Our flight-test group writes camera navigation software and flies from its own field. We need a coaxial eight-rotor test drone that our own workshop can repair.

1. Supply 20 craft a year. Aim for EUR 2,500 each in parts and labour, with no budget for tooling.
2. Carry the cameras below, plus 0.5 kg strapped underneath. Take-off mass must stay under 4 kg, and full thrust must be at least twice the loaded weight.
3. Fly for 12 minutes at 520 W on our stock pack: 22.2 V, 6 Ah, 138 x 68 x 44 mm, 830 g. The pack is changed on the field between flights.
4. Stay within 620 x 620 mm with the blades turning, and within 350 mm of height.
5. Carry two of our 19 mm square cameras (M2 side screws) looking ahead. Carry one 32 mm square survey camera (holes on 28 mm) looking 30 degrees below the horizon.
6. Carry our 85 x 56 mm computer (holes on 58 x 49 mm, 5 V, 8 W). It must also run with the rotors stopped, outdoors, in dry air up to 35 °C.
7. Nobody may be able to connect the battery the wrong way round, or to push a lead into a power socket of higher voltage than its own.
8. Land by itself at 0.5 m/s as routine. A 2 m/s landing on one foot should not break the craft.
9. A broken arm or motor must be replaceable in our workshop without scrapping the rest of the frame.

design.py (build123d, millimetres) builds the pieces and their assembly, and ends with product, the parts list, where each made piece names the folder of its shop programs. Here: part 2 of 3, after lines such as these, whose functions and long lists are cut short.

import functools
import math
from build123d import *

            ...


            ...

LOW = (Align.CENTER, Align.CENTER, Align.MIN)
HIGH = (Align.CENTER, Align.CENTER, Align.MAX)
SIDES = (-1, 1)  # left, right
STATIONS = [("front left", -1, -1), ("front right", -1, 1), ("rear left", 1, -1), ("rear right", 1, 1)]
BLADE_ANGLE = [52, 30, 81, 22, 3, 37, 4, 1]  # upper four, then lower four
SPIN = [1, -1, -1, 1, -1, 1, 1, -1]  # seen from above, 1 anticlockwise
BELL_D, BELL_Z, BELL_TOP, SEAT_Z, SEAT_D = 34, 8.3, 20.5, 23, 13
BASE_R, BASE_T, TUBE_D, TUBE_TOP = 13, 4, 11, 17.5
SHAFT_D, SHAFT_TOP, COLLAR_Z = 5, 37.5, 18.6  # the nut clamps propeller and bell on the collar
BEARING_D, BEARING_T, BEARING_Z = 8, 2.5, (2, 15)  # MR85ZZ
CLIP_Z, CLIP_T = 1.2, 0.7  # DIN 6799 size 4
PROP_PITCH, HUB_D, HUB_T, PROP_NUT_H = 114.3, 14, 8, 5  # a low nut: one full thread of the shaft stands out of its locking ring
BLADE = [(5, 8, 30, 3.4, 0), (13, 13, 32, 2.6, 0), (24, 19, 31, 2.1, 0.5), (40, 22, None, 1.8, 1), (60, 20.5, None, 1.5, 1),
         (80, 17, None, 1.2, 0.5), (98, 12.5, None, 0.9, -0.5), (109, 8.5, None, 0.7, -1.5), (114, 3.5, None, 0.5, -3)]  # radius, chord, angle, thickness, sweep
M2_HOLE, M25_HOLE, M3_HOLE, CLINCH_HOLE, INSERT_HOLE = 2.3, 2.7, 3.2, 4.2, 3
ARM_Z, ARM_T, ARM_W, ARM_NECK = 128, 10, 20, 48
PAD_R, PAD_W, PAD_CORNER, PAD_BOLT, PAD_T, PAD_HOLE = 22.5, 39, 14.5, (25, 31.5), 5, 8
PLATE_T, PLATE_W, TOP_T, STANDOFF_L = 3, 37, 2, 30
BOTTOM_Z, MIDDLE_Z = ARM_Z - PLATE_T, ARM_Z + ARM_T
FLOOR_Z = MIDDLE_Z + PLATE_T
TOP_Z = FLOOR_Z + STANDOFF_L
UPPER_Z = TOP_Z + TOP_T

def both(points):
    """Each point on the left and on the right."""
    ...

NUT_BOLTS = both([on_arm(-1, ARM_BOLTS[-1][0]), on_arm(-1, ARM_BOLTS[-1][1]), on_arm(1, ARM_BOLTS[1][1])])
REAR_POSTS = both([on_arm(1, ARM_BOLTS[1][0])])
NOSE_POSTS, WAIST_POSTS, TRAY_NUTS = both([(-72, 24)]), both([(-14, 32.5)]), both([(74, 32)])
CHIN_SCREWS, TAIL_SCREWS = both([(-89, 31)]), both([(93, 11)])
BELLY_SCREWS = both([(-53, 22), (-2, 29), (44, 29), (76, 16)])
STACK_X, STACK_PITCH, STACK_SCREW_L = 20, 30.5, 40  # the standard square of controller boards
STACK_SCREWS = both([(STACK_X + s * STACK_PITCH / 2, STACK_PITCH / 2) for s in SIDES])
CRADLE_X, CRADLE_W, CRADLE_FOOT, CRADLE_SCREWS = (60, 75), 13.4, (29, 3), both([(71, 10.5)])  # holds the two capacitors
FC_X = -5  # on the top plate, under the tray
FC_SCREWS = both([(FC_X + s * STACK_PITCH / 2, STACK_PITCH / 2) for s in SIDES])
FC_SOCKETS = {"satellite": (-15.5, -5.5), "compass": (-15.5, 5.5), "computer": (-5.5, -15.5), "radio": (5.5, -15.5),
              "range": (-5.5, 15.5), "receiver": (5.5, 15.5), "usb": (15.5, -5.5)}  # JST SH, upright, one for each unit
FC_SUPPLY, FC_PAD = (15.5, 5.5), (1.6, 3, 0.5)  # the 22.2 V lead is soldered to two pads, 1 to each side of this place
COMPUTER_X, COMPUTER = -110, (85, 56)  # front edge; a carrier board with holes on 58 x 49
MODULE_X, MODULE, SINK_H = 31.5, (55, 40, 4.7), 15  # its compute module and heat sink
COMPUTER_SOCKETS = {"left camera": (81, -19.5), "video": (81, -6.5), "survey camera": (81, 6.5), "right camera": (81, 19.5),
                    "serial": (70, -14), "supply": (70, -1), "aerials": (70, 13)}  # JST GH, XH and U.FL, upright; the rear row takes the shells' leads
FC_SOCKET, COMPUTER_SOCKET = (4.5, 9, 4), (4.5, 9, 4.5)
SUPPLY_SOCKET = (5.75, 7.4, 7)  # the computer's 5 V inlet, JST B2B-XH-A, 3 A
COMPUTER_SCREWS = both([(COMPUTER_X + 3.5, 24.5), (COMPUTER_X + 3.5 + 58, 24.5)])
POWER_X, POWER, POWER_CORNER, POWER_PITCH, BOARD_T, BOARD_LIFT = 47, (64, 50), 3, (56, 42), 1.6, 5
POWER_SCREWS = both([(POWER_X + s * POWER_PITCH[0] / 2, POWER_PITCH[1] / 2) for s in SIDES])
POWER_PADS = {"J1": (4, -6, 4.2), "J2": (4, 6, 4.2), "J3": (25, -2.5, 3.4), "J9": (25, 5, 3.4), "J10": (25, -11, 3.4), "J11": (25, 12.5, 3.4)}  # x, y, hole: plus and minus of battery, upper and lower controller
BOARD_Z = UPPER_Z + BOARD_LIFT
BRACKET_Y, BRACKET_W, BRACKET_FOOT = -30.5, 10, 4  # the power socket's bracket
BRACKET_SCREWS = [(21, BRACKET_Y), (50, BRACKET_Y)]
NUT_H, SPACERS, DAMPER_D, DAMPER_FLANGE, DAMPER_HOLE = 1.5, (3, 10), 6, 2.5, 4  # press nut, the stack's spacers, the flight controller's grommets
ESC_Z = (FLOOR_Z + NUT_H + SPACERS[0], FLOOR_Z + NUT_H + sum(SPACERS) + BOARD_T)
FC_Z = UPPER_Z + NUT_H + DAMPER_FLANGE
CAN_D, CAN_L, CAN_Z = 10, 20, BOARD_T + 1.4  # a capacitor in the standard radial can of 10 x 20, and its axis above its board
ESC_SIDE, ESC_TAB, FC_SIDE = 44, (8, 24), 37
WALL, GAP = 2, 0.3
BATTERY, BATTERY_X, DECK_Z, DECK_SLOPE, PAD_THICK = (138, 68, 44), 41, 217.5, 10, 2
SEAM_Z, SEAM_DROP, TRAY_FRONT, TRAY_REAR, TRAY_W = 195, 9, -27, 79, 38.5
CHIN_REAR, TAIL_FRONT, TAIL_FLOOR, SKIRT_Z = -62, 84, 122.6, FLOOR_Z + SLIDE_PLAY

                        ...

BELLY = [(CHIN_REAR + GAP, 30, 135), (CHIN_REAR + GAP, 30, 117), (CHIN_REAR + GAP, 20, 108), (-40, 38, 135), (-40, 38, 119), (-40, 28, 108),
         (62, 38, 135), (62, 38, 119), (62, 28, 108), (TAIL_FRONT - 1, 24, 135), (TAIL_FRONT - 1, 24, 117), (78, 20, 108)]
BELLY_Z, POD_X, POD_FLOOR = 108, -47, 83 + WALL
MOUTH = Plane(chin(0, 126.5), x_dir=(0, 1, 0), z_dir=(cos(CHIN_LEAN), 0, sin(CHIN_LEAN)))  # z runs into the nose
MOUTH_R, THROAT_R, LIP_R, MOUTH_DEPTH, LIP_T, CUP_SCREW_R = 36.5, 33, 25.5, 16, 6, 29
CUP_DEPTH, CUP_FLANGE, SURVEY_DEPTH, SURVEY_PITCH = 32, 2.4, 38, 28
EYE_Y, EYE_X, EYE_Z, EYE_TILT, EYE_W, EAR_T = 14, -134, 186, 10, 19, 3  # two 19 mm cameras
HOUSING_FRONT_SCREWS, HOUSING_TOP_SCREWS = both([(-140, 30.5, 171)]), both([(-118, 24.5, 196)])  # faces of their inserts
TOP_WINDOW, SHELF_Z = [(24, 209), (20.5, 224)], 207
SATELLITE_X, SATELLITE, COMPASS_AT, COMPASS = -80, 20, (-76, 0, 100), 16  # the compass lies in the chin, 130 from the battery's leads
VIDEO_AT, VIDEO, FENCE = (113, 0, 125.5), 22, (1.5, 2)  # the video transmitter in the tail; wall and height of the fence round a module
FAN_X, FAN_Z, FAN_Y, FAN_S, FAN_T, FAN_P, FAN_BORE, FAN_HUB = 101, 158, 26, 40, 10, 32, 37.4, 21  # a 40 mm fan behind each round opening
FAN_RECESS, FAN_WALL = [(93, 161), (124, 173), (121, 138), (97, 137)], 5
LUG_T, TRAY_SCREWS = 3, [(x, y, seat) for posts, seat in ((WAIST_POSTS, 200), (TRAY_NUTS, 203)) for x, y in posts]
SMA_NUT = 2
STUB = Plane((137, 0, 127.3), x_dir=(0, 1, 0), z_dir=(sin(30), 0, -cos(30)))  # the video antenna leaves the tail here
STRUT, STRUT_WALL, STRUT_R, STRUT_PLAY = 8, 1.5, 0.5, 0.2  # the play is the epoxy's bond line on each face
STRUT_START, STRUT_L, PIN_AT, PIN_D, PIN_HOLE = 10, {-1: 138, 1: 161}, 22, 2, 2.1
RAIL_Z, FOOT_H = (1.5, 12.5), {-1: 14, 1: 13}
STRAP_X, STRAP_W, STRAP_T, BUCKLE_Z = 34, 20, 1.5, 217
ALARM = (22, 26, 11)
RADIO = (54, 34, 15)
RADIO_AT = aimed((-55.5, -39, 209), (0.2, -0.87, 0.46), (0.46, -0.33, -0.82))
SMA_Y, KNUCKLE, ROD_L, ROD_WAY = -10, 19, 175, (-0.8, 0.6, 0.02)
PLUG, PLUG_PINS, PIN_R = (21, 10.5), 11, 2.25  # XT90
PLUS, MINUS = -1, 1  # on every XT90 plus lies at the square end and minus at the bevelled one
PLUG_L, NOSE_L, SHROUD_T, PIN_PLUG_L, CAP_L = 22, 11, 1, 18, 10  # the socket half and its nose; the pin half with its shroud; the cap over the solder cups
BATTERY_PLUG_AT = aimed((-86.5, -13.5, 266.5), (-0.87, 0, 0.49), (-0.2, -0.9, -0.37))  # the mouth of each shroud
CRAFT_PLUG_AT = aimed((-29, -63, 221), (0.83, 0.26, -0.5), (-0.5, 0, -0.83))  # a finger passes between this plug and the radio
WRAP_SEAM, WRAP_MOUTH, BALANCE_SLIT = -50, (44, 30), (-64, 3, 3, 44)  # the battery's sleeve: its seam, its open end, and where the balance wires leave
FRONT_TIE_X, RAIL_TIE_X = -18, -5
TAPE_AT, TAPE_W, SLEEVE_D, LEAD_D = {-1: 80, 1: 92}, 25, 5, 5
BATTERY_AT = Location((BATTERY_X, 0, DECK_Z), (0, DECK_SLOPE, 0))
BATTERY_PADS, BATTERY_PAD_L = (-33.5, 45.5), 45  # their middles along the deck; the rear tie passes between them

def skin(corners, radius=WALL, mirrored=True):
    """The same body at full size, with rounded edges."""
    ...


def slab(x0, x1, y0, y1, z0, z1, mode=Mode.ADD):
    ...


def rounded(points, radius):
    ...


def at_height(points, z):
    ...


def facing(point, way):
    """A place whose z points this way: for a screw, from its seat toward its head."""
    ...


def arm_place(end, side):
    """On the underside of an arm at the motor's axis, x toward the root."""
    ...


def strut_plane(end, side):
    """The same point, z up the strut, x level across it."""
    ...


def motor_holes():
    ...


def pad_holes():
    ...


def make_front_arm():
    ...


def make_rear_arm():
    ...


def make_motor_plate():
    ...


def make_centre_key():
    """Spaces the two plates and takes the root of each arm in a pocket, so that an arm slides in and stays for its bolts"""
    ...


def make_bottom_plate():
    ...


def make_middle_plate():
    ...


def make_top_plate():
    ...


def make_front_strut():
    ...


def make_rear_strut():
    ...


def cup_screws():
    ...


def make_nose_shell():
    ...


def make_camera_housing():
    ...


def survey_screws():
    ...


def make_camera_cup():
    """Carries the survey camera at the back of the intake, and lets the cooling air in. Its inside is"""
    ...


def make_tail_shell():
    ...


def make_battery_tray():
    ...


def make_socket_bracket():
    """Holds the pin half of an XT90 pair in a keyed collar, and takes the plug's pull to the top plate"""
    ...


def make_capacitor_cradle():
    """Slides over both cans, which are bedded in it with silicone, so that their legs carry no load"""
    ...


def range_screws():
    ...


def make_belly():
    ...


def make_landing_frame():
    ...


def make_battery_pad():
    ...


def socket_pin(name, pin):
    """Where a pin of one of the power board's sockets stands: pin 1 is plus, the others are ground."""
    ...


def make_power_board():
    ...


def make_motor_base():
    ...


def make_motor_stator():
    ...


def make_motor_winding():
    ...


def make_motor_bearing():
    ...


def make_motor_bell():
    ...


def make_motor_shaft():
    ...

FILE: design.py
def make_motor_clip():
    with BuildPart() as clip:
        with BuildSketch(Plane.XY.offset(CLIP_Z)):
            Circle(4.5)
            Circle(2, mode=Mode.SUBTRACT)
            with Locations((3, 0)):
                Rectangle(6, 3.3, mode=Mode.SUBTRACT)
        extrude(amount=CLIP_T)
    return clip.part


def propeller(spin):
    with BuildPart() as blade:
        for radius, chord, angle, thick, sweep in BLADE:
            angle = angle or math.degrees(math.atan(PROP_PITCH / (2 * math.pi * radius)))
            with BuildSketch(Plane.YZ.offset(radius)):
                upper = [(0.5, 0.02), (0.42, 0.5), (0.2, 0.8), (-0.15, 0.6), (-0.5, 0.04)]
                lower = [(-0.5, -0.14), (-0.15, -0.05), (0.2, -0.2), (0.42, -0.28), (0.5, 0.02)]
                upper, lower = ([(spin * (sweep + u * chord * cos(angle) - v * thick * sin(angle)), u * chord * sin(angle) + v * thick * cos(angle)) for u, v in side] for side in (upper, lower))
                with BuildLine():
                    Spline(*upper)
                    Line(upper[-1], lower[0])
                    Spline(*lower)
                make_face()
        loft()
    with BuildPart() as prop:
        Cylinder(HUB_D / 2, HUB_T)
        with PolarLocations(0, 3):
            add(blade.part)
        Hole(SHAFT_D / 2 + 0.03)
    return prop.part


def make_propeller_ccw():
    return propeller(1)


def make_propeller_cw():
    return propeller(-1)


# ================================================================ bought: fasteners
def screw(d, length, head, height, key, button=False):
    with BuildPart() as body:
        with BuildSketch(Plane.XZ):
            with BuildLine():
                Polyline((0, height), (0, -length), (0.38 * d, -length), (d / 2, 0.12 * d - length), (d / 2, 0), (head / 2, 0), (head / 2, 0.25 if button else 0.9 * height))
                if button:
                    RadiusArc((head / 2, 0.25), (0.42 * d, height), -0.6 * head)
                    Line((0.42 * d, height), (0, height))
                else:
                    Polyline((head / 2, 0.9 * height), (head / 2 - 0.1 * height, height), (0, height))
            make_face()
        revolve(axis=Axis.Z)
        with BuildSketch(Plane.XY.offset(height)):
            RegularPolygon(key / 2, 6, major_radius=False)
        extrude(amount=-0.55 * height, mode=Mode.SUBTRACT)
    return body.part


def make_motor_screw(): return screw(3, 8, 5.7, 1.65, 2, True)
def make_frame_screw(): return screw(3, 8, 5.7, 1.65, 2, True)
def make_fan_screw(): return screw(3, 20, 5.7, 1.65, 2, True)
def make_cover_screw(): return screw(3, 12, 5.5, 3, 2.5)
def make_arm_bolt(): return screw(3, 20, 5.5, 3, 2.5)
def make_post_bolt(): return screw(3, 25, 5.5, 3, 2.5)
def make_stack_screw(): return screw(3, STACK_SCREW_L, 5.5, 3, 2.5)
def make_damper_screw(): return screw(3, 16, 5.7, 1.65, 2, True)
def make_tray_screw(): return screw(3, 35, 5.5, 3, 2.5)
def make_board_screw(): return screw(2.5, 10, 4.5, 2.5, 2)
def make_small_screw(): return screw(2, 6, 3.8, 2, 1.5)
def make_housing_screw(): return screw(2, 8, 3.8, 2, 1.5)


def make_tapping_screw():
    with BuildPart() as body:
        with BuildSketch(Plane.XZ):
            Polygon((0, -6.5), (0.2, -6.5), (1.1, -4.7), (1.1, 0), (2.1, 0), (2.1, 1), (1.4, 1.8), (0, 1.8), align=None)
        revolve(axis=Axis.Z)
        with Locations((0, 0, 1.8)):
            for angle in (0, 90):
                Box(2.2, 0.5, 1, rotation=(0, 0, angle), align=HIGH, mode=Mode.SUBTRACT)
    return body.part


def lock_nut(d, flats, height, total, flange=0):
    with BuildPart() as nut:
        with BuildSketch():
            RegularPolygon(flats / 2, 6, major_radius=False)
        extrude(amount=height)
        Cylinder(flats / 2 - 0.15, total, align=LOW)
        fillet(nut.edges().group_by(Axis.Z)[-1], 0.12 * flats)
        if flange:
            Cylinder(flange / 2, 1.1, align=LOW)
        Hole(d / 2)
    return nut.part


def make_lock_nut(): return lock_nut(3, 5.5, 2.4, 4)
def make_propeller_nut(): return lock_nut(5, 8, 3.5, PROP_NUT_H, 11.8)


def sleeve(outer, bore, length, align=LOW):
    with BuildPart() as body:
        Cylinder(outer / 2, length, align=align)
        Hole(bore / 2)
    return body.part


def press_nut(d):
    with BuildPart() as nut:
        Cylinder(3.15, NUT_H, align=LOW)
        Cylinder(CLINCH_HOLE / 2, 0.9, align=HIGH)
        Hole(d / 2)
    return nut.part


def make_press_nut(): return press_nut(3)
def make_board_nut(): return press_nut(2.5)
def make_insert(): return sleeve(INSERT_HOLE, 2, 4, HIGH)
def make_standoff(): return sleeve(6, 3, STANDOFF_L)
def make_board_spacer(): return sleeve(5, 2.7, BOARD_LIFT)
def make_short_spacer(): return sleeve(6, 3.2, SPACERS[0])
def make_long_spacer(): return sleeve(6, 3.2, SPACERS[1])


def make_damper():
    """A grommet in the flight controller's hole: the screw runs through it, so the nut's torque stays in the steel."""
    with BuildPart() as damper:
        Cylinder(DAMPER_HOLE / 2, BOARD_T, align=LOW)
        with Locations((0, 0, -DAMPER_FLANGE), (0, 0, BOARD_T)):
            Cylinder(DAMPER_D / 2, DAMPER_FLANGE, align=LOW)
        Hole(1.55)
    return damper.part


def make_strut_pin():
    with BuildPart() as pin:
        Cylinder(PIN_D / 2, 14, align=LOW)
        chamfer(pin.edges().filter_by(GeomType.CIRCLE), 0.2)
    return pin.part


# ================================================================ bought: electronics
def make_speed_controller():
    with BuildPart() as esc:
        with BuildSketch():
            RectangleRounded(ESC_SIDE, ESC_SIDE, 3)
            with Locations((ESC_SIDE / 2, 0)):  # battery pads
                RectangleRounded(2 * ESC_TAB[0], ESC_TAB[1], 2)
        extrude(amount=BOARD_T)
        with Locations((0, 0, BOARD_T / 2)), GridLocations(4, 7.5, 6, 4):  # switching transistors on both faces
            Box(3.3, 6, BOARD_T + 2.2)
        with Locations(*both([(x + dx, ESC_SIDE / 2 - 2, BOARD_T) for x in (-7, 7) for dx in (-3.5, 0, 3.5)])):  # three pads a motor
            Box(2.6, 4, 1.2, align=LOW)
        with Locations((-ESC_SIDE / 2 + 2.5, 0, BOARD_T)):  # signal socket
            Box(4.5, 10, 3, align=LOW)
        with GridLocations(STACK_PITCH, STACK_PITCH, 2, 2):
            Hole(M3_HOLE / 2)
    return esc.part


def make_capacitor():
    """Lies behind a controller, with its two legs on the battery pads."""
    with BuildPart() as can:
        with Locations(Location((ESC_SIDE / 2 + ESC_TAB[0] + 5, 0, CAN_Z), (0, 90, 0))):
            Cylinder(CAN_D / 2, CAN_L, align=LOW)
        fillet(can.edges().filter_by(GeomType.CIRCLE), 0.8)
        for s in SIDES:
            add(slab(ESC_SIDE / 2 + 3, ESC_SIDE / 2 + ESC_TAB[0] + 6, s * 2.1, s * 2.9, BOARD_T, BOARD_T + 0.8))
    return can.part


def make_flight_controller():
    with BuildPart() as fc:
        with BuildSketch():
            RectangleRounded(FC_SIDE, FC_SIDE, 3)
        extrude(amount=BOARD_T)
        for x, side, height in ((0, 10, 1.4), (9, 3, 1)):  # processor and gyro
            with Locations((x, 0, BOARD_T)):
                Box(side, side, height, align=LOW)
        with Locations(*[Location((x, y, BOARD_T), (0, 0, 90 * (abs(y) > abs(x)))) for x, y in FC_SOCKETS.values()]):
            Box(*FC_SOCKET, align=LOW)
        with Locations(*[(FC_SUPPLY[0] + s, FC_SUPPLY[1], BOARD_T) for s in SIDES]):  # pads of the 22.2 V lead
            Box(*FC_PAD, align=LOW)
        with Locations((0, -5.5, 0), (0, 5.5, 0)):  # one socket for each speed controller
            Box(4.5, 9, 3, align=HIGH)
        with GridLocations(STACK_PITCH, STACK_PITCH, 2, 2):
            Hole(DAMPER_HOLE / 2)
    return fc.part


def computer_socket(name):
    return SUPPLY_SOCKET if name == "supply" else COMPUTER_SOCKET


def make_computer():
    with BuildPart() as board:
        with BuildSketch():
            with Locations((COMPUTER[0] / 2, 0)):
                RectangleRounded(*COMPUTER, 3)
        extrude(amount=BOARD_T)
        with Locations((MODULE_X, 0, BOARD_T)):
            Box(*MODULE, align=LOW)
        for name, (x, y) in COMPUTER_SOCKETS.items():
            with Locations((x, y, BOARD_T)):
                Box(*computer_socket(name), align=LOW)
        with Locations(*[(x - COMPUTER_X, y) for x, y in COMPUTER_SCREWS]):
            Hole(M25_HOLE / 2)
    return board.part


def make_heat_sink():
    with BuildPart() as sink:
        Box(*MODULE[:2], SINK_H, align=LOW)
        with Locations((0, 0, 2.5)), GridLocations(1, 4.3, 1, 9):
            Box(MODULE[0], 3.2, SINK_H, align=LOW, mode=Mode.SUBTRACT)
    return sink.part


def make_pilot_camera():
    """It looks along -x; the side screws lie on y through the origin."""
    with BuildPart() as camera:
        with Locations((3.5, 0, 0)):
            Box(13, EYE_W, EYE_W)
        fillet(camera.edges().filter_by(Axis.X), 2)
        with Locations(Location((-3, 0, 0), (0, -90, 0))):
            Cylinder(6, 8, align=LOW)
            with Locations((0, 0, 8)):
                Cylinder(7, 6, align=LOW)
            with Locations((0, 0, 14)):
                Cone(4, 5.8, 1.5, align=HIGH, mode=Mode.SUBTRACT)
        with Locations(*[facing((0, s * EYE_W / 2, 0), (0, s, 0)) for s in SIDES]):
            Hole(1, 4)
    return camera.part


def make_survey_camera():
    with BuildPart() as camera:
        with BuildSketch():
            RectangleRounded(32, 32, 2)
        extrude(amount=BOARD_T)
        Box(15, 15, 4, align=HIGH)
        Cylinder(7, 16, align=HIGH)
        with Locations((0, 0, -16)):
            Cone(5.8, 4, 1.5, align=LOW, mode=Mode.SUBTRACT)
        with Locations((0, 0, BOARD_T)):
            Box(10, 5, 4, align=LOW)
        with Locations(*survey_screws()):
            Hole(M2_HOLE / 2)
    return camera.part


def make_range_sensor():
    with BuildPart() as sensor:
        with BuildSketch():
            RectangleRounded(24, 24, 2)
        extrude(amount=BOARD_T)
        with Locations((-4, 4), (4, -4)):  # laser and its receiver
            Cylinder(3.6, 7.5, align=HIGH)
        with Locations((0, 0, BOARD_T)):
            Box(7, 4.5, 3, align=LOW)
        with Locations(*[(x - POD_X, y) for x, y in range_screws()]):
            Hole(M2_HOLE / 2)
    return sensor.part


def make_satellite_receiver():
    with BuildPart() as gps:
        Box(SATELLITE, SATELLITE, 4, align=LOW)
        with Locations((0, 0, 4)):
            Box(18, 18, 4, align=LOW)
        fillet(gps.edges().filter_by(Axis.Z), 1.5)
    return gps.part


def make_compass():
    with BuildPart() as compass:
        with BuildSketch():
            RectangleRounded(COMPASS, COMPASS, 1.5)
        extrude(amount=BOARD_T)
        with Locations((0, 0, BOARD_T)):
            Box(3, 3, 1, align=LOW)
        with Locations((0, 5, BOARD_T)):  # its socket
            Box(7, 4.5, 3, align=LOW)
    return compass.part


def make_video_transmitter():
    with BuildPart() as vtx:
        Box(VIDEO, VIDEO, 7, align=LOW)
        fillet(vtx.edges().filter_by(Axis.Z), 2)
        with Locations((0, 0, 4.5)), GridLocations(1, 3.5, 1, 5):
            Box(VIDEO, 2, 3, align=LOW, mode=Mode.SUBTRACT)
    return vtx.part


def make_video_antenna():
    with BuildPart() as antenna:
        with BuildSketch(Plane.XZ) as half:
            Polygon((0, 0), (4.5, 0), (4.5, 8), (2.5, 11), (2.5, 38), (8, 40), (8, 54), (0, 54), align=None)
            fillet(half.vertices().filter_by_position(Axis.X, 7, 9), 1.5)
        revolve(axis=Axis.Z)
        Cylinder(3.175, 7, align=LOW, mode=Mode.SUBTRACT)  # SMA, 1/4-36
    return antenna.part


def make_antenna_socket():
    with BuildPart() as socket:
        with BuildSketch(Plane.XY.offset(-3.5)):
            RegularPolygon(4, 6, major_radius=False)
        extrude(amount=-2)
        with Locations((0, 0, -3.5)):
            Cylinder(3.175, 9.5 + SMA_NUT, align=LOW)  # SMA, 1/4-36
            Cylinder(2, 7, align=HIGH)
    return socket.part


def make_socket_nut():
    with BuildPart() as nut:
        with BuildSketch():
            RegularPolygon(4, 6, major_radius=False)
        extrude(amount=SMA_NUT)
        Hole(3.175)  # SMA, 1/4-36
    return nut.part


def make_receiver():
    with BuildPart() as receiver:
        Box(STRUT + 2, 4, 19, align=(Align.CENTER, Align.MIN, Align.CENTER))
        fillet(receiver.edges().filter_by(Axis.Z), 1)
    return receiver.part


def make_fan_frame():
    with BuildPart() as frame:
        with BuildSketch():
            RectangleRounded(FAN_S, FAN_S, 3.4)
            Circle(FAN_BORE / 2, mode=Mode.SUBTRACT)
        extrude(amount=FAN_T)
        with BuildSketch():
            Circle(FAN_HUB / 2)
            with PolarLocations(14.5, 3, 90):
                Rectangle(10, 3)
        extrude(amount=2)
        Cylinder(3, 7, align=LOW)
        with GridLocations(FAN_P, FAN_P, 2, 2):
            Hole(1.75)
    return frame.part


def make_fan_rotor():
    with BuildPart() as rotor:
        with Locations((0, 0, 2.4)):
            Cylinder(FAN_HUB / 2, 7.1, align=LOW)
            Cylinder(3.04, 4.65, align=LOW, mode=Mode.SUBTRACT)
        with Locations((0, 0, 6)), PolarLocations(13.5, 7):
            Box(8, 9, 0.8, rotation=(38, 0, 0))
    return rotor.part


# ================================================================ bought: battery, plugs, radio, straps
def make_battery():
    with BuildPart() as pack:
        with Locations((0, 0, PAD_THICK)):
            Box(*BATTERY, align=LOW)
        fillet(pack.edges(), 3)
        with BuildSketch(Plane.YZ.offset(WRAP_SEAM)):
            with Locations((0, PAD_THICK + BATTERY[2] / 2)):
                Rectangle(BATTERY[1] + 2, BATTERY[2] + 2)
                RectangleRounded(BATTERY[1] - 2 * GAP, BATTERY[2] - 2 * GAP, 3 - GAP, mode=Mode.SUBTRACT)
        extrude(amount=0.8, mode=Mode.SUBTRACT)
        with BuildSketch(Plane.YZ.offset(-BATTERY[0] / 2)):
            with Locations((0, PAD_THICK + BATTERY[2] / 2)):
                RectangleRounded(*WRAP_MOUTH, 12)
        extrude(amount=0.4, mode=Mode.SUBTRACT)
        with Locations((*BALANCE_SLIT[:2], PAD_THICK + BATTERY[2])):
            Box(*BALANCE_SLIT[2:], 0.8, align=HIGH, mode=Mode.SUBTRACT)
    return pack.part


def make_cell_alarm():
    with BuildPart() as alarm:
        Box(*ALARM, align=LOW)
        fillet(alarm.faces().sort_by(Axis.Z)[-1].edges(), 2)
        add(slab(-ALARM[0] / 2, 4 - ALARM[0] / 2, -9, 9, 1, 4.5), mode=Mode.SUBTRACT)
    return alarm.part


def make_balance_plug():
    with BuildPart() as plug:  # JST XH, seven poles
        Box(9, 20, 5, align=(Align.MAX, Align.CENTER, Align.MIN))
        with Locations((-1, -6, 5), (-1, 6, 5)):
            Box(7, 1, 0.8, align=(Align.MAX, Align.CENTER, Align.MIN))
        add(slab(0, 3.8, -9.02, 9.02, 0.98, 4.52))
    return plug.part


def plug_section(shrink=0):
    """The keyed outline of an XT90 shell: one end square, one bevelled."""
    w, t = PLUG[0] / 2 - shrink, PLUG[1] / 2 - shrink
    return rounded([(-w, -t), (w - 3, -t), (w, 3 - t), (w, t - 3), (w - 3, t), (-w, t)], 1)


def poles(z):
    return [(side * PLUG_PINS / 2, 0, z) for side in (PLUS, MINUS)]


def plug_body(length, way):
    """An XT90 half with its cap, from the mouth of the shroud to the leads."""
    with BuildPart() as plug:
        with BuildSketch():
            add(plug_section())
        extrude(amount=way * (length - 2))
        with Locations(*poles(way * (length - 1))):  # collars of the two leads
            Cylinder(4.2, 2)
        with BuildSketch(Plane.XY.offset(way * (length - CAP_L + 1))):  # seam of the cap
            add(plug_section(-1))
            add(plug_section(0.4), mode=Mode.SUBTRACT)
        extrude(amount=way * 0.5, mode=Mode.SUBTRACT)
        with Locations(*[(0, s * PLUG[1] / 2, way * (length - CAP_L - 2)) for s in SIDES]):  # finger grips
            Box(13, 1.2, 2.5, mode=Mode.SUBTRACT)
    return plug.part


def make_power_plug():
    """The live half: its keyed nose enters a shroud one way round only."""
    with BuildPart() as plug:
        add(plug_body(PLUG_L, -1))
        with BuildSketch():
            add(plug_section(SHROUD_T + 0.1))
        extrude(amount=NOSE_L - 0.5)
        chamfer(plug.faces().sort_by(Axis.Z)[-1].edges(), 0.4)
        with Locations(*poles(NOSE_L)):
            Hole(PIN_R, NOSE_L)
    return plug.part


def pin_half(body):
    """Sinks the keyed shroud into this body, round its two pins."""
    with BuildPart() as plug:
        add(body)
        with BuildSketch():
            add(plug_section(SHROUD_T))
        extrude(amount=NOSE_L, mode=Mode.SUBTRACT)
        with Locations(*poles(NOSE_L)):
            Cylinder(PIN_R, NOSE_L - 1.5, align=HIGH)
    return plug.part


def make_lead_plug():
    return pin_half(plug_body(PIN_PLUG_L + CAP_L, 1))


def make_power_socket():
    """The same pin half without its cap."""
    with BuildPart() as body:
        with BuildSketch():
            add(plug_section())
        extrude(amount=PIN_PLUG_L)
        with Locations(*poles(PIN_PLUG_L)):  # solder cups
            Cylinder(2.6, 4, align=LOW)
    return pin_half(body.part)


def radio_pins():
    return [Location((RADIO[0] / 2, 10 + s * 2.5, RADIO[2] / 2), (0, 90, 0)) for s in SIDES]  # XT30


def make_radio():
    """x runs from the antenna's end down to the supply's, z away from the shell."""
    length, width, thick = RADIO
    with BuildPart() as radio:
        Box(length, width, thick, align=LOW)
        fillet(radio.edges().filter_by(Axis.Z), 2.5)
        with BuildSketch(Plane.XY.offset(thick)):  # cooling fins
            with Locations((-4, 0)), GridLocations(1, 5.4, 1, 6):
                SlotOverall(length - 14, 3.2)
            with Locations((length / 2, 0)), GridLocations(1, 5.4, 1, 6):
                SlotOverall(12, 3.2)
        extrude(amount=-3, mode=Mode.SUBTRACT)
        with Locations(Location((-length / 2, SMA_Y, thick / 2), (0, -90, 0))):
            Cylinder(3.175, 8, align=LOW)  # SMA, 1/4-36
            Cylinder(4.4, 2, align=LOW)
        with Locations(*radio_pins()):
            Hole(1, 5)
    return radio.part


def make_radio_plug():
    with BuildPart() as plug:  # XT30
        with Locations((RADIO[0] / 2, 10, RADIO[2] / 2)):
            Box(6, 10.2, 5.2, align=(Align.MIN, Align.CENTER, Align.CENTER))
        fillet(plug.edges().filter_by(Axis.X), 1.2)
        with Locations(*radio_pins()):
            Cylinder(1, 4.5, align=HIGH)
    return plug.part


def sma_plane():
    return Plane(RADIO_AT.from_local_coords((-RADIO[0] / 2 - 2, SMA_Y, RADIO[2] / 2)), x_dir=RADIO_AT.y_dir, z_dir=-RADIO_AT.x_dir)


def make_antenna_nut():
    with BuildPart() as nut:
        Cylinder(6, 9, align=LOW)
        chamfer(nut.edges().filter_by(GeomType.CIRCLE), 0.6)
        Hole(3.175, 6.5)
        Hole(2)
    return nut.part


def make_rod_antenna():
    root = sma_plane().offset(9)
    joint = root.from_local_coords((0, 0, KNUCKLE))
    rod = Plane(joint, z_dir=ROD_WAY)
    with BuildPart() as antenna:
        with Locations(root):
            Cylinder(6.2, KNUCKLE, align=LOW)
            Cylinder(2, 2, align=HIGH)
        with Locations(joint):
            Sphere(6.9, rotation=(20, 30, 0))
        with BuildSketch(Plane(joint, x_dir=rod.x_dir, z_dir=-rod.y_dir)) as half:
            Polygon((0, 0), (6.5, 0), (6.5, 95), (4.2, ROD_L - 10), (4.5, ROD_L - 9), (4.5, ROD_L), (0, ROD_L), align=None)
            fillet(half.vertices().group_by(Axis.Y)[-1].sort_by(Axis.X)[-1], 3.5)
        revolve(axis=Axis(joint, ROD_WAY))
    return antenna.part


def strap_loop(radius):
    """The room that the strap goes round, grown to this corner radius. It follows the battery's slope across its width."""
    with BuildPart() as loop:
        for x in (STRAP_X - STRAP_W / 2, STRAP_X + STRAP_W / 2):
            top = deck(x, 0)[2] + (PAD_THICK + BATTERY[2]) / cos(DECK_SLOPE)
            half = [(26.5, BELLY_Z + 3), (44, 127), (44, 146), (39, BUCKLE_Z - 6), (BATTERY[1] / 2 - 2.9, top - 3)]
            with BuildSketch(Plane.YZ.offset(x)):
                with BuildLine():
                    Polyline(*[(-y, z) for y, z in reversed(half)], *half)
                    ThreePointArc(half[-1], (ALARM[1] / 2 - 2, top + ALARM[2] / cos(DECK_SLOPE) - 3), (-half[-1][0], top - 3))
                make_face()
                offset(amount=radius)
        loft(ruled=True)
    return loop.part


@functools.cache
def make_strap():
    with BuildPart() as strap:
        add(strap_loop(3.02 + STRAP_T))
        add(strap_loop(3.02), mode=Mode.SUBTRACT)
    return strap.part


def make_strap_tab():
    with BuildPart() as tab:
        with BuildSketch(Plane((STRAP_X, -42.4, BUCKLE_Z + 1), x_dir=(1, 0, 0), z_dir=(0, -cos(8.7), sin(8.7)))) as shape:
            Rectangle(STRAP_W - 1, 47, align=(Align.CENTER, Align.MIN))
            fillet(shape.vertices().group_by(Axis.Y)[0], 7)
        extrude(amount=1.6, both=True)
        add(strap_loop(3.02 + STRAP_T), mode=Mode.SUBTRACT)
    return tab.part


def make_buckle():
    with BuildPart() as buckle:
        with BuildSketch(Plane.XZ.offset(TRAY_W + 0.1)):
            with Locations((STRAP_X, BUCKLE_Z)):
                RectangleRounded(STRAP_W + 7, 16, 4)
        extrude(amount=5)
        fillet(buckle.edges().filter_by(Plane.XZ), 1.4)
        add(slab(STRAP_X - STRAP_W / 2, STRAP_X + STRAP_W / 2, -50, -30, BUCKLE_Z - 5, BUCKLE_Z + 5), mode=Mode.SUBTRACT)
        add(slab(STRAP_X - STRAP_W / 2, STRAP_X + STRAP_W / 2, -50, -39.9, BUCKLE_Z - 9, BUCKLE_Z + 9), mode=Mode.SUBTRACT)
    return buckle.part


def taut(plane, width, solids, cables=()):
    """The outline, in this plane, of a band drawn tight round solids and round cables (point, diameter)."""
    with BuildPart() as slice_:
        with Locations(plane):
            Box(600, 600, width)
    points = []
    for solid in solids:
        for part in solid.intersect(slice_.part) or []:
            points += [plane.to_local_coords(v) for v in part.tessellate(0.01, 0.3)[0]]
    for point, d in cables:
        points += [plane.to_local_coords(Vector(point)) + Vector(cos(a), sin(a)) * (d / 2 + 0.4) for a in range(0, 360, 30)]
    points, hull = sorted({(round(p.X, 2), round(p.Y, 2)) for p in points}), []
    for run in (points, points[::-1]):
        side = []
        for p in run:
            while len(side) > 1 and (side[-1][0] - side[-2][0]) * (p[1] - side[-2][1]) - (side[-1][1] - side[-2][1]) * (p[0] - side[-2][0]) <= 0.02 * math.dist(side[-2], p):
                side.pop()
            side.append(p)
        hull += side[:-1]
    return hull


def band(plane, width, thickness, hull, head=None):
    """A tape or a cable tie on that outline; a tie's head sits where the outline comes nearest to this point."""
    with BuildPart() as tie:
        with BuildSketch(plane):
            for grow, mode in ((thickness, Mode.ADD), (0.03, Mode.SUBTRACT)):
                with BuildSketch(mode=mode):
                    Polygon(*hull, align=None)
                    offset(amount=grow, kind=Kind.INTERSECTION)
        extrude(amount=width / 2, both=True)
        if head:
            aim = plane.to_local_coords(Vector(head))
            runs = [Edge.make_line(a, b) for a, b in zip(hull, hull[1:] + hull[:1])]
            run = min(runs, key=lambda e: e.distance_to((aim.X, aim.Y, 0)))
            spot, way = run.closest_points((aim.X, aim.Y, 0))[0], run.tangent_at(0)
            with Locations(plane), Locations(Plane(spot + Vector(way.Y, -way.X) * 0.3, x_dir=way, z_dir=(way.Y, -way.X, 0))):
                Box(1.6 * width, 1.6 * width, 1.15 * width, align=LOW)
                with Locations((0, 0, 1.15 * width)):
                    Box(2 * thickness, width, 0.5 * width, align=HIGH, mode=Mode.SUBTRACT)
    return tie.part


def make_arm_tape():
    sleeves = [((0, 0, z), SLEEVE_D) for z in (-SLEEVE_D / 2 - 0.3, ARM_T + SLEEVE_D / 2 + 0.3)]
    return band(Plane.YZ, TAPE_W, 0.5, taut(Plane.YZ, TAPE_W, [Pos(-TAPE_AT[-1], 0, 0) * make_front_arm()], sleeves))

@functools.cache
def make_front_tie():
    place = Plane.YZ.offset(FRONT_TIE_X)
    solids = [make_nose_shell(), make_battery_tray(), Pos(0, 0, BOTTOM_Z) * make_bottom_plate()]
    return band(place, 4.8, 1.3, taut(place, 4.8, solids, [((FRONT_TIE_X, s * 46.5, z), SLEEVE_D) for s in SIDES for z in (131, 138)]), head=(FRONT_TIE_X, 42, 175))


def make_rear_tie():
    """Holds the rear motors' leads. It passes under the battery, between the pads, and stays on when the pack is changed."""
    place = Plane((50, 0, 133), x_dir=(0, 1, 0), z_dir=(cos(6.5), 0, -sin(6.5)))
    solids = [make_battery_tray(), make_tail_shell(), skin(BELLY)]
    return band(place, 4.8, 1.3, taut(place, 4.8, solids, [((50, s * 45, z), SLEEVE_D) for s in SIDES for z in (128.5, 141)]), head=(57, -42, 195))


def make_radio_tie():
    place = Plane((-2.5, 0, 123), x_dir=(0, 1, 0), z_dir=(cos(30), 0, sin(30)))
    solids = [RADIO_AT.location * make_radio(), make_nose_shell(), make_belly(), make_front_tie()]
    return band(place, 4.8, 1.3, taut(place, 4.8, solids, [(p, SLEEVE_D) for p in both([(-7, 43.5, 131.5), (-11.5, 45, 138.5)])]), head=(-45, 40, 200))


def make_plug_strap():
    """Hook and loop, so that the battery's plug comes free by hand."""
    place = BATTERY_PLUG_AT.offset(-6)
    solids = [BATTERY_PLUG_AT.location * make_power_plug(), make_rod_antenna()]
    leads = [(-86, -41.5, 260), (-89, -42.5, 254), (-78.5, -44.3, 256.2), (-81.4, -45.4, 250.3)]  # the main lead, at both edges of the strap
    return band(place, 10, STRAP_T, taut(place, 10, solids, [(p, LEAD_D) for p in leads]))


def make_strut_tie():
    lead = [((0, STRUT / 2 + 1.2, 0), 2)]
    return band(Plane.XY, 2.5, 1, taut(Plane.XY, 2.5, [Pos(0, 0, -50) * make_front_strut()], lead), head=(9, 0, 0))


def make_receiver_tie():
    solids = [Pos(0, 0, -50) * make_front_strut(), Rot(0, 0, 180) * Pos(0, STRUT / 2, 0) * make_receiver()]
    return band(Plane.XY, 2.5, 1, taut(Plane.XY, 2.5, solids, [((0, STRUT / 2 + 1.2, 0), 2)]), head=(9, 0, 0))


def make_rail_tie():
    place = Plane.YZ.offset(RAIL_TIE_X)
    rail = make_landing_frame() & slab(-15, 5, 40, 110, 0, 20)
    return band(place, 2.5, 1, taut(place, 2.5, [rail], [((RAIL_TIE_X, 80, RAIL_Z[1] + 1.2), 1.6)]), head=(RAIL_TIE_X, 95, 8))


# ================================================================ assembly
ARMS = [arm_place(end, side) for _, end, side in STATIONS]
MOTORS = [a * Pos(0, 0, ARM_T) for a in ARMS] + [a * Pos(0, 0, -PAD_T) * Rot(180, 0, 0) for a in ARMS]
PROPS = [Location((m * Pos(0, 0, SEAT_Z + HUB_T / 2)).position, (0, 0, angle)) for m, angle in zip(MOTORS, BLADE_ANGLE)]
FANS = [Plane((FAN_X, s * FAN_Y, FAN_Z), x_dir=(1, 0, 0), z_dir=(0, -s, 0)).location for s in SIDES]
STRUTS = {(end, s): strut_plane(end, s).location for end in SIDES for s in SIDES}
UP, DOWN = (0, 0, 1), (0, 0, -1)
ALARM_AT = BATTERY_AT * Pos(-13, 0, PAD_THICK + BATTERY[2])


def over(points, z): return [Location(p) for p in at_height(points, z)]
def under(points, z): return [Location(p, (180, 0, 0)) for p in at_height(points, z)]


if __name__ == "__main__":
    here = Location()
    front_arm, rear_arm, motor_plate, front_strut, rear_strut = make_front_arm(), make_rear_arm(), make_motor_plate(), make_front_strut(), make_rear_strut()
    motor_base, motor_stator, motor_winding, motor_bearing = make_motor_base(), make_motor_stator(), make_motor_winding(), make_motor_bearing()
    motor_bell, motor_shaft, motor_clip, propeller_ccw, propeller_cw = make_motor_bell(), make_motor_shaft(), make_motor_clip(), make_propeller_ccw(), make_propeller_cw()
    motor_screw, frame_screw, fan_screw, cover_screw, arm_bolt, post_bolt = make_motor_screw(), make_frame_screw(), make_fan_screw(), make_cover_screw(), make_arm_bolt(), make_post_bolt()
    stack_screw, tray_screw, board_screw, small_screw, housing_screw = make_stack_screw(), make_tray_screw(), make_board_screw(), make_small_screw(), make_housing_screw()
    tapping_screw, nut, propeller_nut, frame_nut, board_nut, insert = make_tapping_screw(), make_lock_nut(), make_propeller_nut(), make_press_nut(), make_board_nut(), make_insert()
    standoff, board_spacer, short_spacer, long_spacer, damper, strut_pin = make_standoff(), make_board_spacer(), make_short_spacer(), make_long_spacer(), make_damper(), make_strut_pin()
    speed_controller, capacitor, pilot_camera, fan_frame, fan_rotor = make_speed_controller(), make_capacitor(), make_pilot_camera(), make_fan_frame(), make_fan_rotor()
    power_plug, arm_tape, strut_tie, damper_screw, battery_pad = make_power_plug(), make_arm_tape(), make_strut_tie(), make_damper_screw(), make_battery_pad()
    mouth = MOUTH.location
    assembly = Compound(children=[
        Pos(0, 0, BOTTOM_Z) * make_bottom_plate(),  # Bottom plate-1
        Pos(0, 0, MIDDLE_Z) * make_middle_plate(),  # Middle plate-1
        Pos(0, 0, TOP_Z) * make_top_plate(),  # Top plate-1
        Pos(0, 0, ARM_Z) * make_centre_key(),  # Centre key-1
        *[a * front_arm for a in ARMS[:2]],  # Front arm
        *[a * rear_arm for a in ARMS[2:]],  # Rear arm
        *[a * Pos(0, 0, -PAD_T) * motor_plate for a in ARMS],  # Motor plate
        here * make_nose_shell(),  # Nose shell-1
        here * make_camera_housing(),  # Camera housing-1
        mouth * make_camera_cup(),  # Camera cup-1
        here * make_tail_shell(),  # Tail shell-1
        here * make_battery_tray(),  # Battery tray-1
        here * make_socket_bracket(),  # Socket bracket-1
        here * make_capacitor_cradle(),  # Capacitor cradle-1
        here * make_belly(),  # Belly-1
        here * make_landing_frame(),  # Landing frame-1
        *[STRUTS[-1, s] * Pos(0, 0, STRUT_START) * front_strut for s in SIDES],  # Front strut
        *[STRUTS[1, s] * Pos(0, 0, STRUT_START) * rear_strut for s in SIDES],  # Rear strut
        *[STRUTS[-1, s] * Location((-7, 0, PIN_AT), (0, 90, 0)) * strut_pin for s in SIDES],  # Strut pin
        *[BATTERY_AT * Pos(x, 0, 0) * battery_pad for x in BATTERY_PADS],  # Battery pad
        Pos(POWER_X, 0, BOARD_Z) * make_power_board(),  # Power board-1
        *[m * motor_base for m in MOTORS],  # Motor base
        *[m * motor_stator for m in MOTORS],  # Motor stator
        *[m * motor_winding for m in MOTORS],  # Motor winding
        *[m * Pos(0, 0, z) * motor_bearing for m in MOTORS for z in BEARING_Z],  # Motor bearing
        *[m * motor_bell for m in MOTORS],  # Motor bell
        *[m * motor_shaft for m in MOTORS],  # Motor shaft
        *[m * motor_clip for m in MOTORS],  # Motor clip
        *[p * propeller_ccw for p, spin in zip(PROPS, SPIN) if spin > 0],  # Propeller CCW
        *[p * propeller_cw for p, spin in zip(PROPS, SPIN) if spin < 0],  # Propeller CW
        *[m * Pos(0, 0, SEAT_Z + HUB_T) * propeller_nut for m in MOTORS],  # Propeller nut
        *[m * p * motor_screw for m in MOTORS for p in under(motor_holes(), -PAD_T)],  # Motor screw
        *[a * p * arm_bolt for a in ARMS for p in over(pad_holes(), ARM_T)],  # Arm bolt
        *[p * arm_bolt for p in under(NUT_BOLTS, BOTTOM_Z)],  # Arm bolt
        *[a * Location((x, y, -PAD_T), (180, 0, math.degrees(math.atan2(x, y)))) * nut for a in ARMS for x, y in pad_holes()],  # Lock nut
        *[facing((FAN_X + FAN_P / 2, s * (FAN_Y - FAN_T), FAN_Z - FAN_P / 2), (0, -s, 0)) * nut for s in SIDES],  # Lock nut
        *[p * nut for p in over(STACK_SCREWS, ESC_Z[1] + BOARD_T) + over(FC_SCREWS, FC_Z + BOARD_T + DAMPER_FLANGE)],  # Lock nut
        *[p * post_bolt for p in under(REAR_POSTS, BOTTOM_Z)],  # Post bolt
        *[p * frame_nut for p in over(CHIN_SCREWS + TAIL_SCREWS + BELLY_SCREWS, ARM_Z) + over(NUT_BOLTS + STACK_SCREWS, FLOOR_Z) + under(CRADLE_SCREWS, MIDDLE_Z)],  # Press nut
        *[p * frame_nut for p in under(TRAY_NUTS + BRACKET_SCREWS, TOP_Z) + over(FC_SCREWS, UPPER_Z)],  # Press nut
        *[p * standoff for p in over(NOSE_POSTS + WAIST_POSTS + REAR_POSTS, FLOOR_Z)],  # Standoff
        *[p * frame_screw for p in under(NOSE_POSTS + WAIST_POSTS, MIDDLE_Z) + over(NOSE_POSTS + REAR_POSTS, UPPER_Z) + under(TAIL_SCREWS, TAIL_FLOOR)],  # Frame screw
        *[p * frame_screw for p in over(BRACKET_SCREWS, UPPER_Z + BRACKET_FOOT) + over(CRADLE_SCREWS, FLOOR_Z + CRADLE_FOOT[1])],  # Frame screw
        *[p * cover_screw for p in under(CHIN_SCREWS + BELLY_SCREWS, BOTTOM_Z - 6)],  # Cover screw
        *[Location(p) * tray_screw for p in TRAY_SCREWS],  # Tray screw
        *[p * short_spacer for p in over(STACK_SCREWS, FLOOR_Z + NUT_H)],  # Short spacer
        *[p * long_spacer for p in over(STACK_SCREWS, ESC_Z[0] + BOARD_T)],  # Long spacer
        *[p * damper for p in over(FC_SCREWS, FC_Z)],  # Damper
        *[p * damper_screw for p in under(FC_SCREWS, TOP_Z)],  # Damper screw
        *[p * stack_screw for p in under(STACK_SCREWS, BOTTOM_Z)],  # Stack screw
        *[Pos(STACK_X, 0, z) * speed_controller for z in ESC_Z],  # Speed controller
        *[Pos(STACK_X, 0, z) * capacitor for z in ESC_Z],  # Capacitor
        Pos(FC_X, 0, FC_Z) * make_flight_controller(),  # Flight controller-1
        Pos(COMPUTER_X, 0, BOARD_Z) * make_computer(),  # Computer-1
        Pos(COMPUTER_X + MODULE_X, 0, BOARD_Z + BOARD_T + MODULE[2]) * make_heat_sink(),  # Heat sink-1
        *[p * board_nut for p in under(COMPUTER_SCREWS + POWER_SCREWS, TOP_Z)],  # Board nut
        *[p * board_spacer for p in over(COMPUTER_SCREWS + POWER_SCREWS, UPPER_Z)],  # Board spacer
        *[p * board_screw for p in over(COMPUTER_SCREWS + POWER_SCREWS, BOARD_Z + BOARD_T)],  # Board screw
        *[Location((EYE_X, s * EYE_Y, EYE_Z), (0, EYE_TILT, 0)) * pilot_camera for s in SIDES],  # Pilot camera
        mouth * Pos(0, 0, SURVEY_DEPTH) * make_survey_camera(),  # Survey camera-1
        Pos(POD_X, 0, POD_FLOOR + 7) * make_range_sensor(),  # Range sensor-1
        Pos(SATELLITE_X, 0, SHELF_Z) * make_satellite_receiver(),  # Satellite receiver-1
        Location(COMPASS_AT) * make_compass(),  # Compass-1
        *[p * insert for p in [facing(q, (-1, 0, 0)) for q in HOUSING_FRONT_SCREWS] + [Location(q) for q in HOUSING_TOP_SCREWS] + [mouth * q for q in under(cup_screws(), MOUTH_DEPTH)]],  # Insert
        *[facing((x - 4.5, y, z), (-1, 0, 0)) * housing_screw for x, y, z in HOUSING_FRONT_SCREWS],  # Housing screw
        *[Pos(x, y, z + 2.5) * small_screw for x, y, z in HOUSING_TOP_SCREWS],  # Small screw
        *[mouth * p * small_screw for p in under(cup_screws(), MOUTH_DEPTH - CUP_FLANGE)],  # Small screw
        *[facing((EYE_X, s * (EYE_Y + EYE_W / 2 + EAR_T), EYE_Z), (0, s, 0)) * small_screw for s in SIDES],  # Small screw
        *[mouth * p * tapping_screw for p in over(survey_screws(), SURVEY_DEPTH + BOARD_T)],  # Tapping screw
        *[p * tapping_screw for p in over(range_screws(), POD_FLOOR + 7 + BOARD_T)],  # Tapping screw
        *[f * fan_frame for f in FANS],  # Fan frame
        *[f * fan_rotor for f in FANS],  # Fan rotor
        *[facing((FAN_X + FAN_P / 2, s * (FAN_Y + FAN_WALL - 0.5), FAN_Z - FAN_P / 2), (0, s, 0)) * fan_screw for s in SIDES],  # Fan screw
        Location(VIDEO_AT) * make_video_transmitter(),  # Video transmitter-1
        STUB.location * make_antenna_socket(),  # Antenna socket-1
        STUB.location * make_socket_nut(),  # Socket nut-1
        STUB.location * Pos(0, 0, SMA_NUT) * make_video_antenna(),  # Video antenna-1
        STRUTS[1, -1] * Rot(0, 0, 180) * Pos(0, STRUT / 2, 50) * make_receiver(),  # Receiver-1
        BATTERY_AT * make_battery(),  # Battery-1
        ALARM_AT * make_cell_alarm(),  # Cell alarm-1
        ALARM_AT * Pos(-ALARM[0] / 2, 0, 0) * make_balance_plug(),  # Balance plug-1
        *[p.location * power_plug for p in (BATTERY_PLUG_AT, CRAFT_PLUG_AT)],  # Power plug
        BATTERY_PLUG_AT.location * make_lead_plug(),  # Lead plug-1
        CRAFT_PLUG_AT.location * make_power_socket(),  # Power socket-1
        RADIO_AT.location * make_radio(),  # Radio-1
        RADIO_AT.location * make_radio_plug(),  # Radio plug-1
        sma_plane().location * make_antenna_nut(),  # Antenna nut-1
        here * make_rod_antenna(),  # Rod antenna-1
        here * make_strap(),  # Strap-1
        here * make_strap_tab(),  # Strap tab-1
        here * make_buckle(),  # Buckle-1
        *[a * Pos(TAPE_AT[end], 0, 0) * arm_tape for a, (_, end, _) in zip(ARMS, STATIONS)],  # Arm tape
        here * make_front_tie(),  # Front tie-1
        here * make_rear_tie(),  # Rear tie-1
        here * make_radio_tie(),  # Radio tie-1
        here * make_plug_strap(),  # Plug strap-1
        *[STRUTS[key] * Pos(0, 0, along) * strut_tie for key, along in (((1, -1), 80), ((-1, 1), 52))],  # Strut tie
        STRUTS[1, -1] * Pos(0, 0, 47) * make_receiver_tie(),  # Receiver tie-1
        here * make_rail_tie(),  # Rail tie-1
    ])

    # ============================================================ product
    def of(name, *numbers):
        return [f"{name}-{n}" for n in numbers]

    def run(name, first, last):
        return of(name, *range(first, last + 1))

    def put(copies, way=UP, travel=40):
        return {"put": copies if isinstance(copies, list) else [copies], "from": [round(v, 4) for v in way], "travel": travel}

    def wound(copy):
        return {"put": [copy], "in_place": "wound"}

    def group(name, *steps):
        return {"group": name, "steps": list(steps)}

    def thread(male, d, pitch, start, end):
        return {"male": male, "d": d, "pitch": pitch, "from": list(start), "to": list(end)}

    def unit(name, material, finish, grams, **more):
        return {"bought": name, "material": material, "finish": finish, "grams": grams, **more}

    def made(folder, material, finish):
        return {"folder": folder, "material": material, "finish": finish}

    def cable(d, colour, *points):
        """Each point takes its direction from its two neighbours; the ends run out as arcs."""
        p = [Vector(q) for q in points]
        legs = [(b - a).normalized() for a, b in zip(p, p[1:])]
        ways = [(a + b).normalized() for a, b in zip(legs, legs[1:])]
        ways = [legs[0] * 2 * legs[0].dot(ways[0]) - ways[0], *ways, legs[-1] * 2 * legs[-1].dot(ways[-1]) - ways[-1]]
        return {"d": d, "finish": colour, "through": [["frame", [round(v, 2) for v in q], [round(v, 3) for v in w]] for q, w in zip(p, ways)]}

    def on(place, *point):
        return tuple((getattr(place, "location", place) * Pos(*point)).position)

    LAMINATE = "phenolic laminate"
    NYLON = "PA12"
    CARBON, BLUE, BLACK, RED, YELLOW = "#26272a plastic", "#1cb8ee plastic", "#19191b plastic", "#e0321e plastic", "#f2b634 plastic"
    BRAID, GREY = "#1d1d20 fabric", "#85888c plastic"
    MOTOR = "brushless outrunner motor 2808, 800 KV, 6S, 35 A, shaft 5"  # the winding for 9 inch blades on six cells
    FAN, STRAP, ANTENNA = "axial fan with brushless motor, 40 x 40 x 10, 5 V, 0.9 W, 11 m3/h", "hook-and-loop battery strap 20 x 600 with buckle", "rod antenna 868 MHz, 200 long, SMA, with knuckle"
    ROTORS = [f"{name} {level}" for level in ("upper", "lower") for name, _, _ in STATIONS]
    PROP_COPIES = [f"Propeller {'CCW' if spin > 0 else 'CW'}-{SPIN[:k + 1].count(spin)}" for k, spin in enumerate(SPIN)]
    ARM_COPIES = run("Front arm", 1, 2) + run("Rear arm", 1, 2)
    STRUT_COPIES = run("Front strut", 1, 2) + run("Rear strut", 1, 2)
    FORWARD, REARWARD, LEFT, RIGHT = (-1, 0, 0), (1, 0, 0), (0, -1, 0), (0, 1, 0)

    def motor(n):
        return [f"Motor {part}-{n}" for part in ("base", "stator", "winding", "bell", "shaft", "clip")] + of("Motor bearing", 2 * n - 1, 2 * n)

    def arm_steps(n):
        """Each motor is screwed to its own plate first, because the pair hides its screws."""
        return [group(f"lower drive {n}", {"put": [f"Motor plate-{n}"]}, put(motor(n + 4), DOWN), put(run("Motor screw", 4 * n + 13, 4 * n + 16))),
                group(f"arm {n}", {"put": [ARM_COPIES[n - 1]]}, put(motor(n)), put(run("Motor screw", 4 * n - 3, 4 * n), DOWN), put(f"@lower drive {n}", DOWN),
                      put(run("Arm bolt", 4 * n - 3, 4 * n), UP, 60), put(run("Lock nut", 4 * n - 3, 4 * n), DOWN))]

    def down_strut(key):
        return -strut_plane(*key).z_dir

    # Supply rails
    #   22.2 V (25.2 full): battery, two keyed XT90 pairs (90 A, 180 A burst; red on the square end of every half) and 10 AWG leads to the power board (J1 plus, J2 minus).
    #     23 A in hover with the payload, 90 A at most. The anti-spark plug is the main switch.
    #     From the board, each through an 80 A fuse of its own, by 12 AWG leads to both speed controllers. Nothing joins these two rails behind their fuses.
    #     A flight pack has no cut-off, which would stop the rotors in the air: the cell alarm warns at 3.5 V a cell, and the flight controller lands at 3.3.
    #   22.2 V, 0.2 A: the flight controller alone (J12), from ahead of the main fuses, behind a 1 A fuse and a diode of its own. Its lead is soldered to the controller.
    #   12 V, 1 A: step-down converter on the power board, behind a 3 A fuse and diodes against a reversed supply: data radio (J4) and video transmitter (J8).
    #   5 V, 3 A: second converter behind the same fuse: computer (J5, with JST XH at both ends of its 22 AWG lead), which feeds the three cameras; left fan (J6) and right fan (J7).
    #     Each of these three rails has a socket of its own kind: 22.2 V JST PH with two poles (2 A), 12 V JST PH with three (2 A), 5 V JST XH with two (3 A).
    #   5 V, 1 A: the flight controller's own converter: satellite receiver, compass, range sensor and remote-control receiver.
    # Drives
    #   Four upper motors: speed controller 2; four lower motors: speed controller 1. 55 A a channel; three 18 AWG leads to each motor in one braided sleeve.
    #   Each controller's signal lead has four signals, the current reading and ground, and no supply core. The controllers read rotor position from the back voltage and brake electrically.
    #   The flight controller scales its output to 17.6 V a motor (21 A, 11,000 rpm); at full duty on a full pack the winding itself holds the current to 35 A.
    # Stopping
    #   Only the kill switch on the transmitter, disarming and the plug cut the drives. On a lost link the craft holds its place for 2 s, flies home and lands at 0.5 m/s;
    #   without a satellite fix it comes down where it is, on barometer and range sensor.
    # Sensors
    #   Gyro and barometer on the flight controller; satellite receiver, compass, range sensor, receiver, radio and computer each on a socket of its own there;
    #   cameras on the computer; the cell alarm on the battery's balance lead. With the tray off, a finger reaches every socket that a shell's lead goes to.
    UPPER_RUN = [(x, 0, ARM_T + SLEEVE_D / 2 + 0.3) for x in (BASE_R + 2, 40, 70, 100)]
    LOWER_RUN = [(BASE_R + 2, 0, -PAD_T - 2.8), (30, 0, -PAD_T - 2.5), (52, 0, -3.4), (70, 0, -2.8), (100, 0, -2.8)]
    SLEEVES = [  # left side, from the arm to the controller's pads; they pass under the tail's lowest edge, and rise inside it
        [*[on(ARMS[0], *p) for p in UPPER_RUN], (-61.5, -64, 141), (-42, -51.5, 141), (-19, -46, 138.5), (-3, -43, 138), (6, -35.5, 141.5), (9.3, -27.5, 150), (12, -23, 160)],
        [*[on(ARMS[0], *p) for p in LOWER_RUN], (-61.5, -65, 125), (-38.5, -50, 125.5), (-20, -44.6, 130.3), (0, -42, 132.5), (11, -35.5, 135.5), (14.5, -28.5, 141.5), (14, -23, 148.5)],
        [*[on(ARMS[2], *p) for p in UPPER_RUN], (78.5, -58, 141), (66, -48.5, 141), (53, -44.5, 140.5), (42, -41, 139.5), (35, -34.5, 142.5), (31.2, -27.5, 150.5), (28, -23, 160)],
        [*[on(ARMS[2], *p) for p in LOWER_RUN], (79, -61, 125), (64.5, -51, 124.5), (52, -45, 128.5), (39, -41.5, 132), (29, -35.5, 135.5), (25.5, -28.5, 141.5), (26, -23, 148.5)],
    ]

    def pair(d, left, right, *points):
        return [cable(d, left, *points), cable(d, right, *[(x, -y, z) for x, y, z in points])]

    def pole(place, side, along):
        return on(place, side * PLUG_PINS / 2, 0, along)

    def at_controller(name, aside=0):
        x, y = FC_SOCKETS[name]
        return (FC_X + x + aside, y, FC_Z + BOARD_T + FC_SOCKET[2])

    def at_supply(side):
        return (FC_X + FC_SUPPLY[0] + side, FC_SUPPLY[1], FC_Z + BOARD_T + FC_PAD[2])

    def at_computer(name, aside=0):
        x, y = COMPUTER_SOCKETS[name]
        return (COMPUTER_X + x, y + aside, BOARD_Z + BOARD_T + computer_socket(name)[2])

    def at_plug(name, side=0):
        x, y = socket_pin(name, (3 + side) / 2)  # plus on pin 1, minus on pin 2, a lead of two cores between them
        return (POWER_X + x, y, BOARD_Z + 5)

    def at_pad(name, z=0):
        x, y, _ = POWER_PADS[name]
        return (POWER_X + x, y, BOARD_Z + z)

    def balance_wire(k):
        top, y = PAD_THICK + BATTERY[2], 2.5 * (k - 3)
        return cable(1.4, RED if k else BLACK, *[on(BATTERY_AT, x, y * spread + shift, top + z) for x, spread, shift, z in BALANCE_ARCH])

    BALANCE_ARCH = [(-64, 2.3, 3, 0), (-63, 1.7, 2, 8), (-58, 1.1, 0, 14), (-50, 0.8, 0, 12), (-42, 0.9, 0, 5), (-33, 1, 0, 2.5)]
    cables = [
        *[lead for route in SLEEVES for lead in pair(SLEEVE_D, BRAID, BRAID, *route)],
        *[balance_wire(k) for k in range(7)],
        cable(LEAD_D, RED, pole(BATTERY_PLUG_AT, PLUS, -PLUG_L), (-54.5, 0, 248), (-44.5, 10, 242), (-34.5, 20, 238.5), (-25.5, 27, 237)),  # battery
        cable(LEAD_D, BLACK, pole(BATTERY_PLUG_AT, MINUS, -PLUG_L), (-55, -9, 243), (-44, 3, 237), (-34, 14.5, 234.5), (-26, 22, 234)),
        cable(LEAD_D, RED, pole(CRAFT_PLUG_AT, PLUS, -PLUG_L), (-60, -65, 246), (-72, -50, 252.5), (-86, -40.5, 260), (-108, -42, 268.5), (-125, -39, 280), (-129, -25, 287),
              (-122, -12.5, 287), pole(BATTERY_PLUG_AT, PLUS, PIN_PLUG_L + CAP_L)),  # main lead
        cable(LEAD_D, BLACK, pole(CRAFT_PLUG_AT, MINUS, -PLUG_L), (-64, -65, 238.5), (-75, -51, 246.5), (-89, -42, 254), (-112, -48, 261), (-133, -48.5, 271), (-139, -35, 279.5),
              (-129.5, -22, 282.5), pole(BATTERY_PLUG_AT, MINUS, PIN_PLUG_L + CAP_L)),
        cable(LEAD_D, RED, pole(CRAFT_PLUG_AT, PLUS, PIN_PLUG_L + 4), (-2, -48.5, 209), (1.8, -38, 205.8), (2.5, -26, 205.8), (12, -12, 205.5), (32, -6, 203), (46.5, -6, 194), at_pad("J1", 2)),  # socket to power board
        cable(LEAD_D, BLACK, pole(CRAFT_PLUG_AT, MINUS, PIN_PLUG_L + 4), (-5, -48.5, 202.5), (1.5, -38, 200), (2.5, -26, 200), (10, -9, 200), (30, 0, 200.5), (46, 4.5, 193.5), at_pad("J2", 2)),
        cable(4, RED, at_pad("J3"), (66, -4.5, 170.5), (55, -7, 165.5), (45, -7, 159.5)),  # to speed controller 2
        cable(4, BLACK, at_pad("J9"), (66, 6, 170.5), (55, 7, 165.5), (45, 7, 159.5)),
        cable(4, RED, at_pad("J10"), (69.5, -11, 164), (60.5, -10, 153), (47, -9, 149)),  # to speed controller 1
        cable(4, BLACK, at_pad("J11"), (69.5, 12, 164), (60.5, 10.5, 153), (47, 9, 149)),
        cable(1.2, GREY, (-1.8, -2, 148.6), (-11, -3, 152), (-13, -5, 161), (-7, -5.5, 168), (FC_X, -5.5, FC_Z - 3)),  # controllers' signal leads
        cable(1.2, GREY, (-1.8, 1, 160.2), (-8.5, 1, 160.5), (-11, 3.5, 165), (-6.5, 5.5, 169.5), (FC_X, 5.5, FC_Z - 3)),
        cable(1.4, RED, at_plug("J12", -1), (60, 19, 193), (42, 14, 196), (19, 8, 193), at_supply(-1)),  # flight controller: 22.2 V
        cable(1.4, BLACK, at_plug("J12", 1), (61, 20.5, 195), (42, 16, 196), (20, 10, 193), at_supply(1)),
        cable(1.5, GREY, at_controller("computer"), (-15, -15, 192), (-26, -14, 196), (-36, -14, 193), at_computer("serial")),  # computer
        cable(1.5, BLACK, at_controller("satellite"), (-23, -4, 196), (-35, -1, 206), (-52, 0, 209), (SATELLITE_X + SATELLITE / 2, 0, SHELF_Z + 2)),  # satellite receiver
        cable(1.5, BLACK, at_controller("compass"), (-23, 9, 195), (-35, 18, 201), (-55, 24, 198), (-72, 27, 190), (-80, 32, 178), (-83, 32, 158), (-84, 24, 138), (-82, 19, 122), (-77, 9, 112),
              (-76, 5, 104.6)),  # compass
        cable(1.5, GREY, (-47, 0, 96.6), (-50, 2, 115), (-52, 2, 133), (-46, 3, 149), (-30, 12, 159), (-15, 22, 165), (-8, 25.5, 175), (-5, 26, 186), (-7, 21, 191), at_controller("range")),  # range sensor
        cable(1, BLACK, at_controller("radio", -1.3), (-5, -15, 195), (-24, -14, 205), (-60, -14, 211), (-92, -14, 213), (-105, -19, 213), (-99, -30, 212), (-80, -40, 201),
              (-60, -48, 186), (-53, -53, 182), (-49.6, -56.5, 186.5)),  # radio: data
        cable(1, RED, at_controller("radio"), (-4.5, -16, 195.5), (-24, -15.5, 205), (-60, -15.5, 211), (-92, -15, 213), (-106, -20, 214), (-100, -31, 210), (-81, -40, 199),
              (-62, -49, 185), (-52, -54, 181), (-48.3, -55.9, 187)),
        cable(1, BLACK, at_controller("radio", 1.3), (-4, -17, 196), (-24, -17, 205), (-60, -17, 211), (-92, -16, 213), (-107, -21, 211), (-101, -31, 208),
              (-82, -40, 197), (-62, -49, 183), (-51, -55, 180), (-47, -55.3, 187.5)),
        cable(1.4, RED, at_plug("J4", -1), (25, -21, 191), (10, -21, 192), (-3, -23, 193), (-6.5, -31, 196), (-7, -40, 197), (-13, -46, 192), (-23, -51, 186), (-32.3, -53.6, 187.8)),  # radio: 12 V
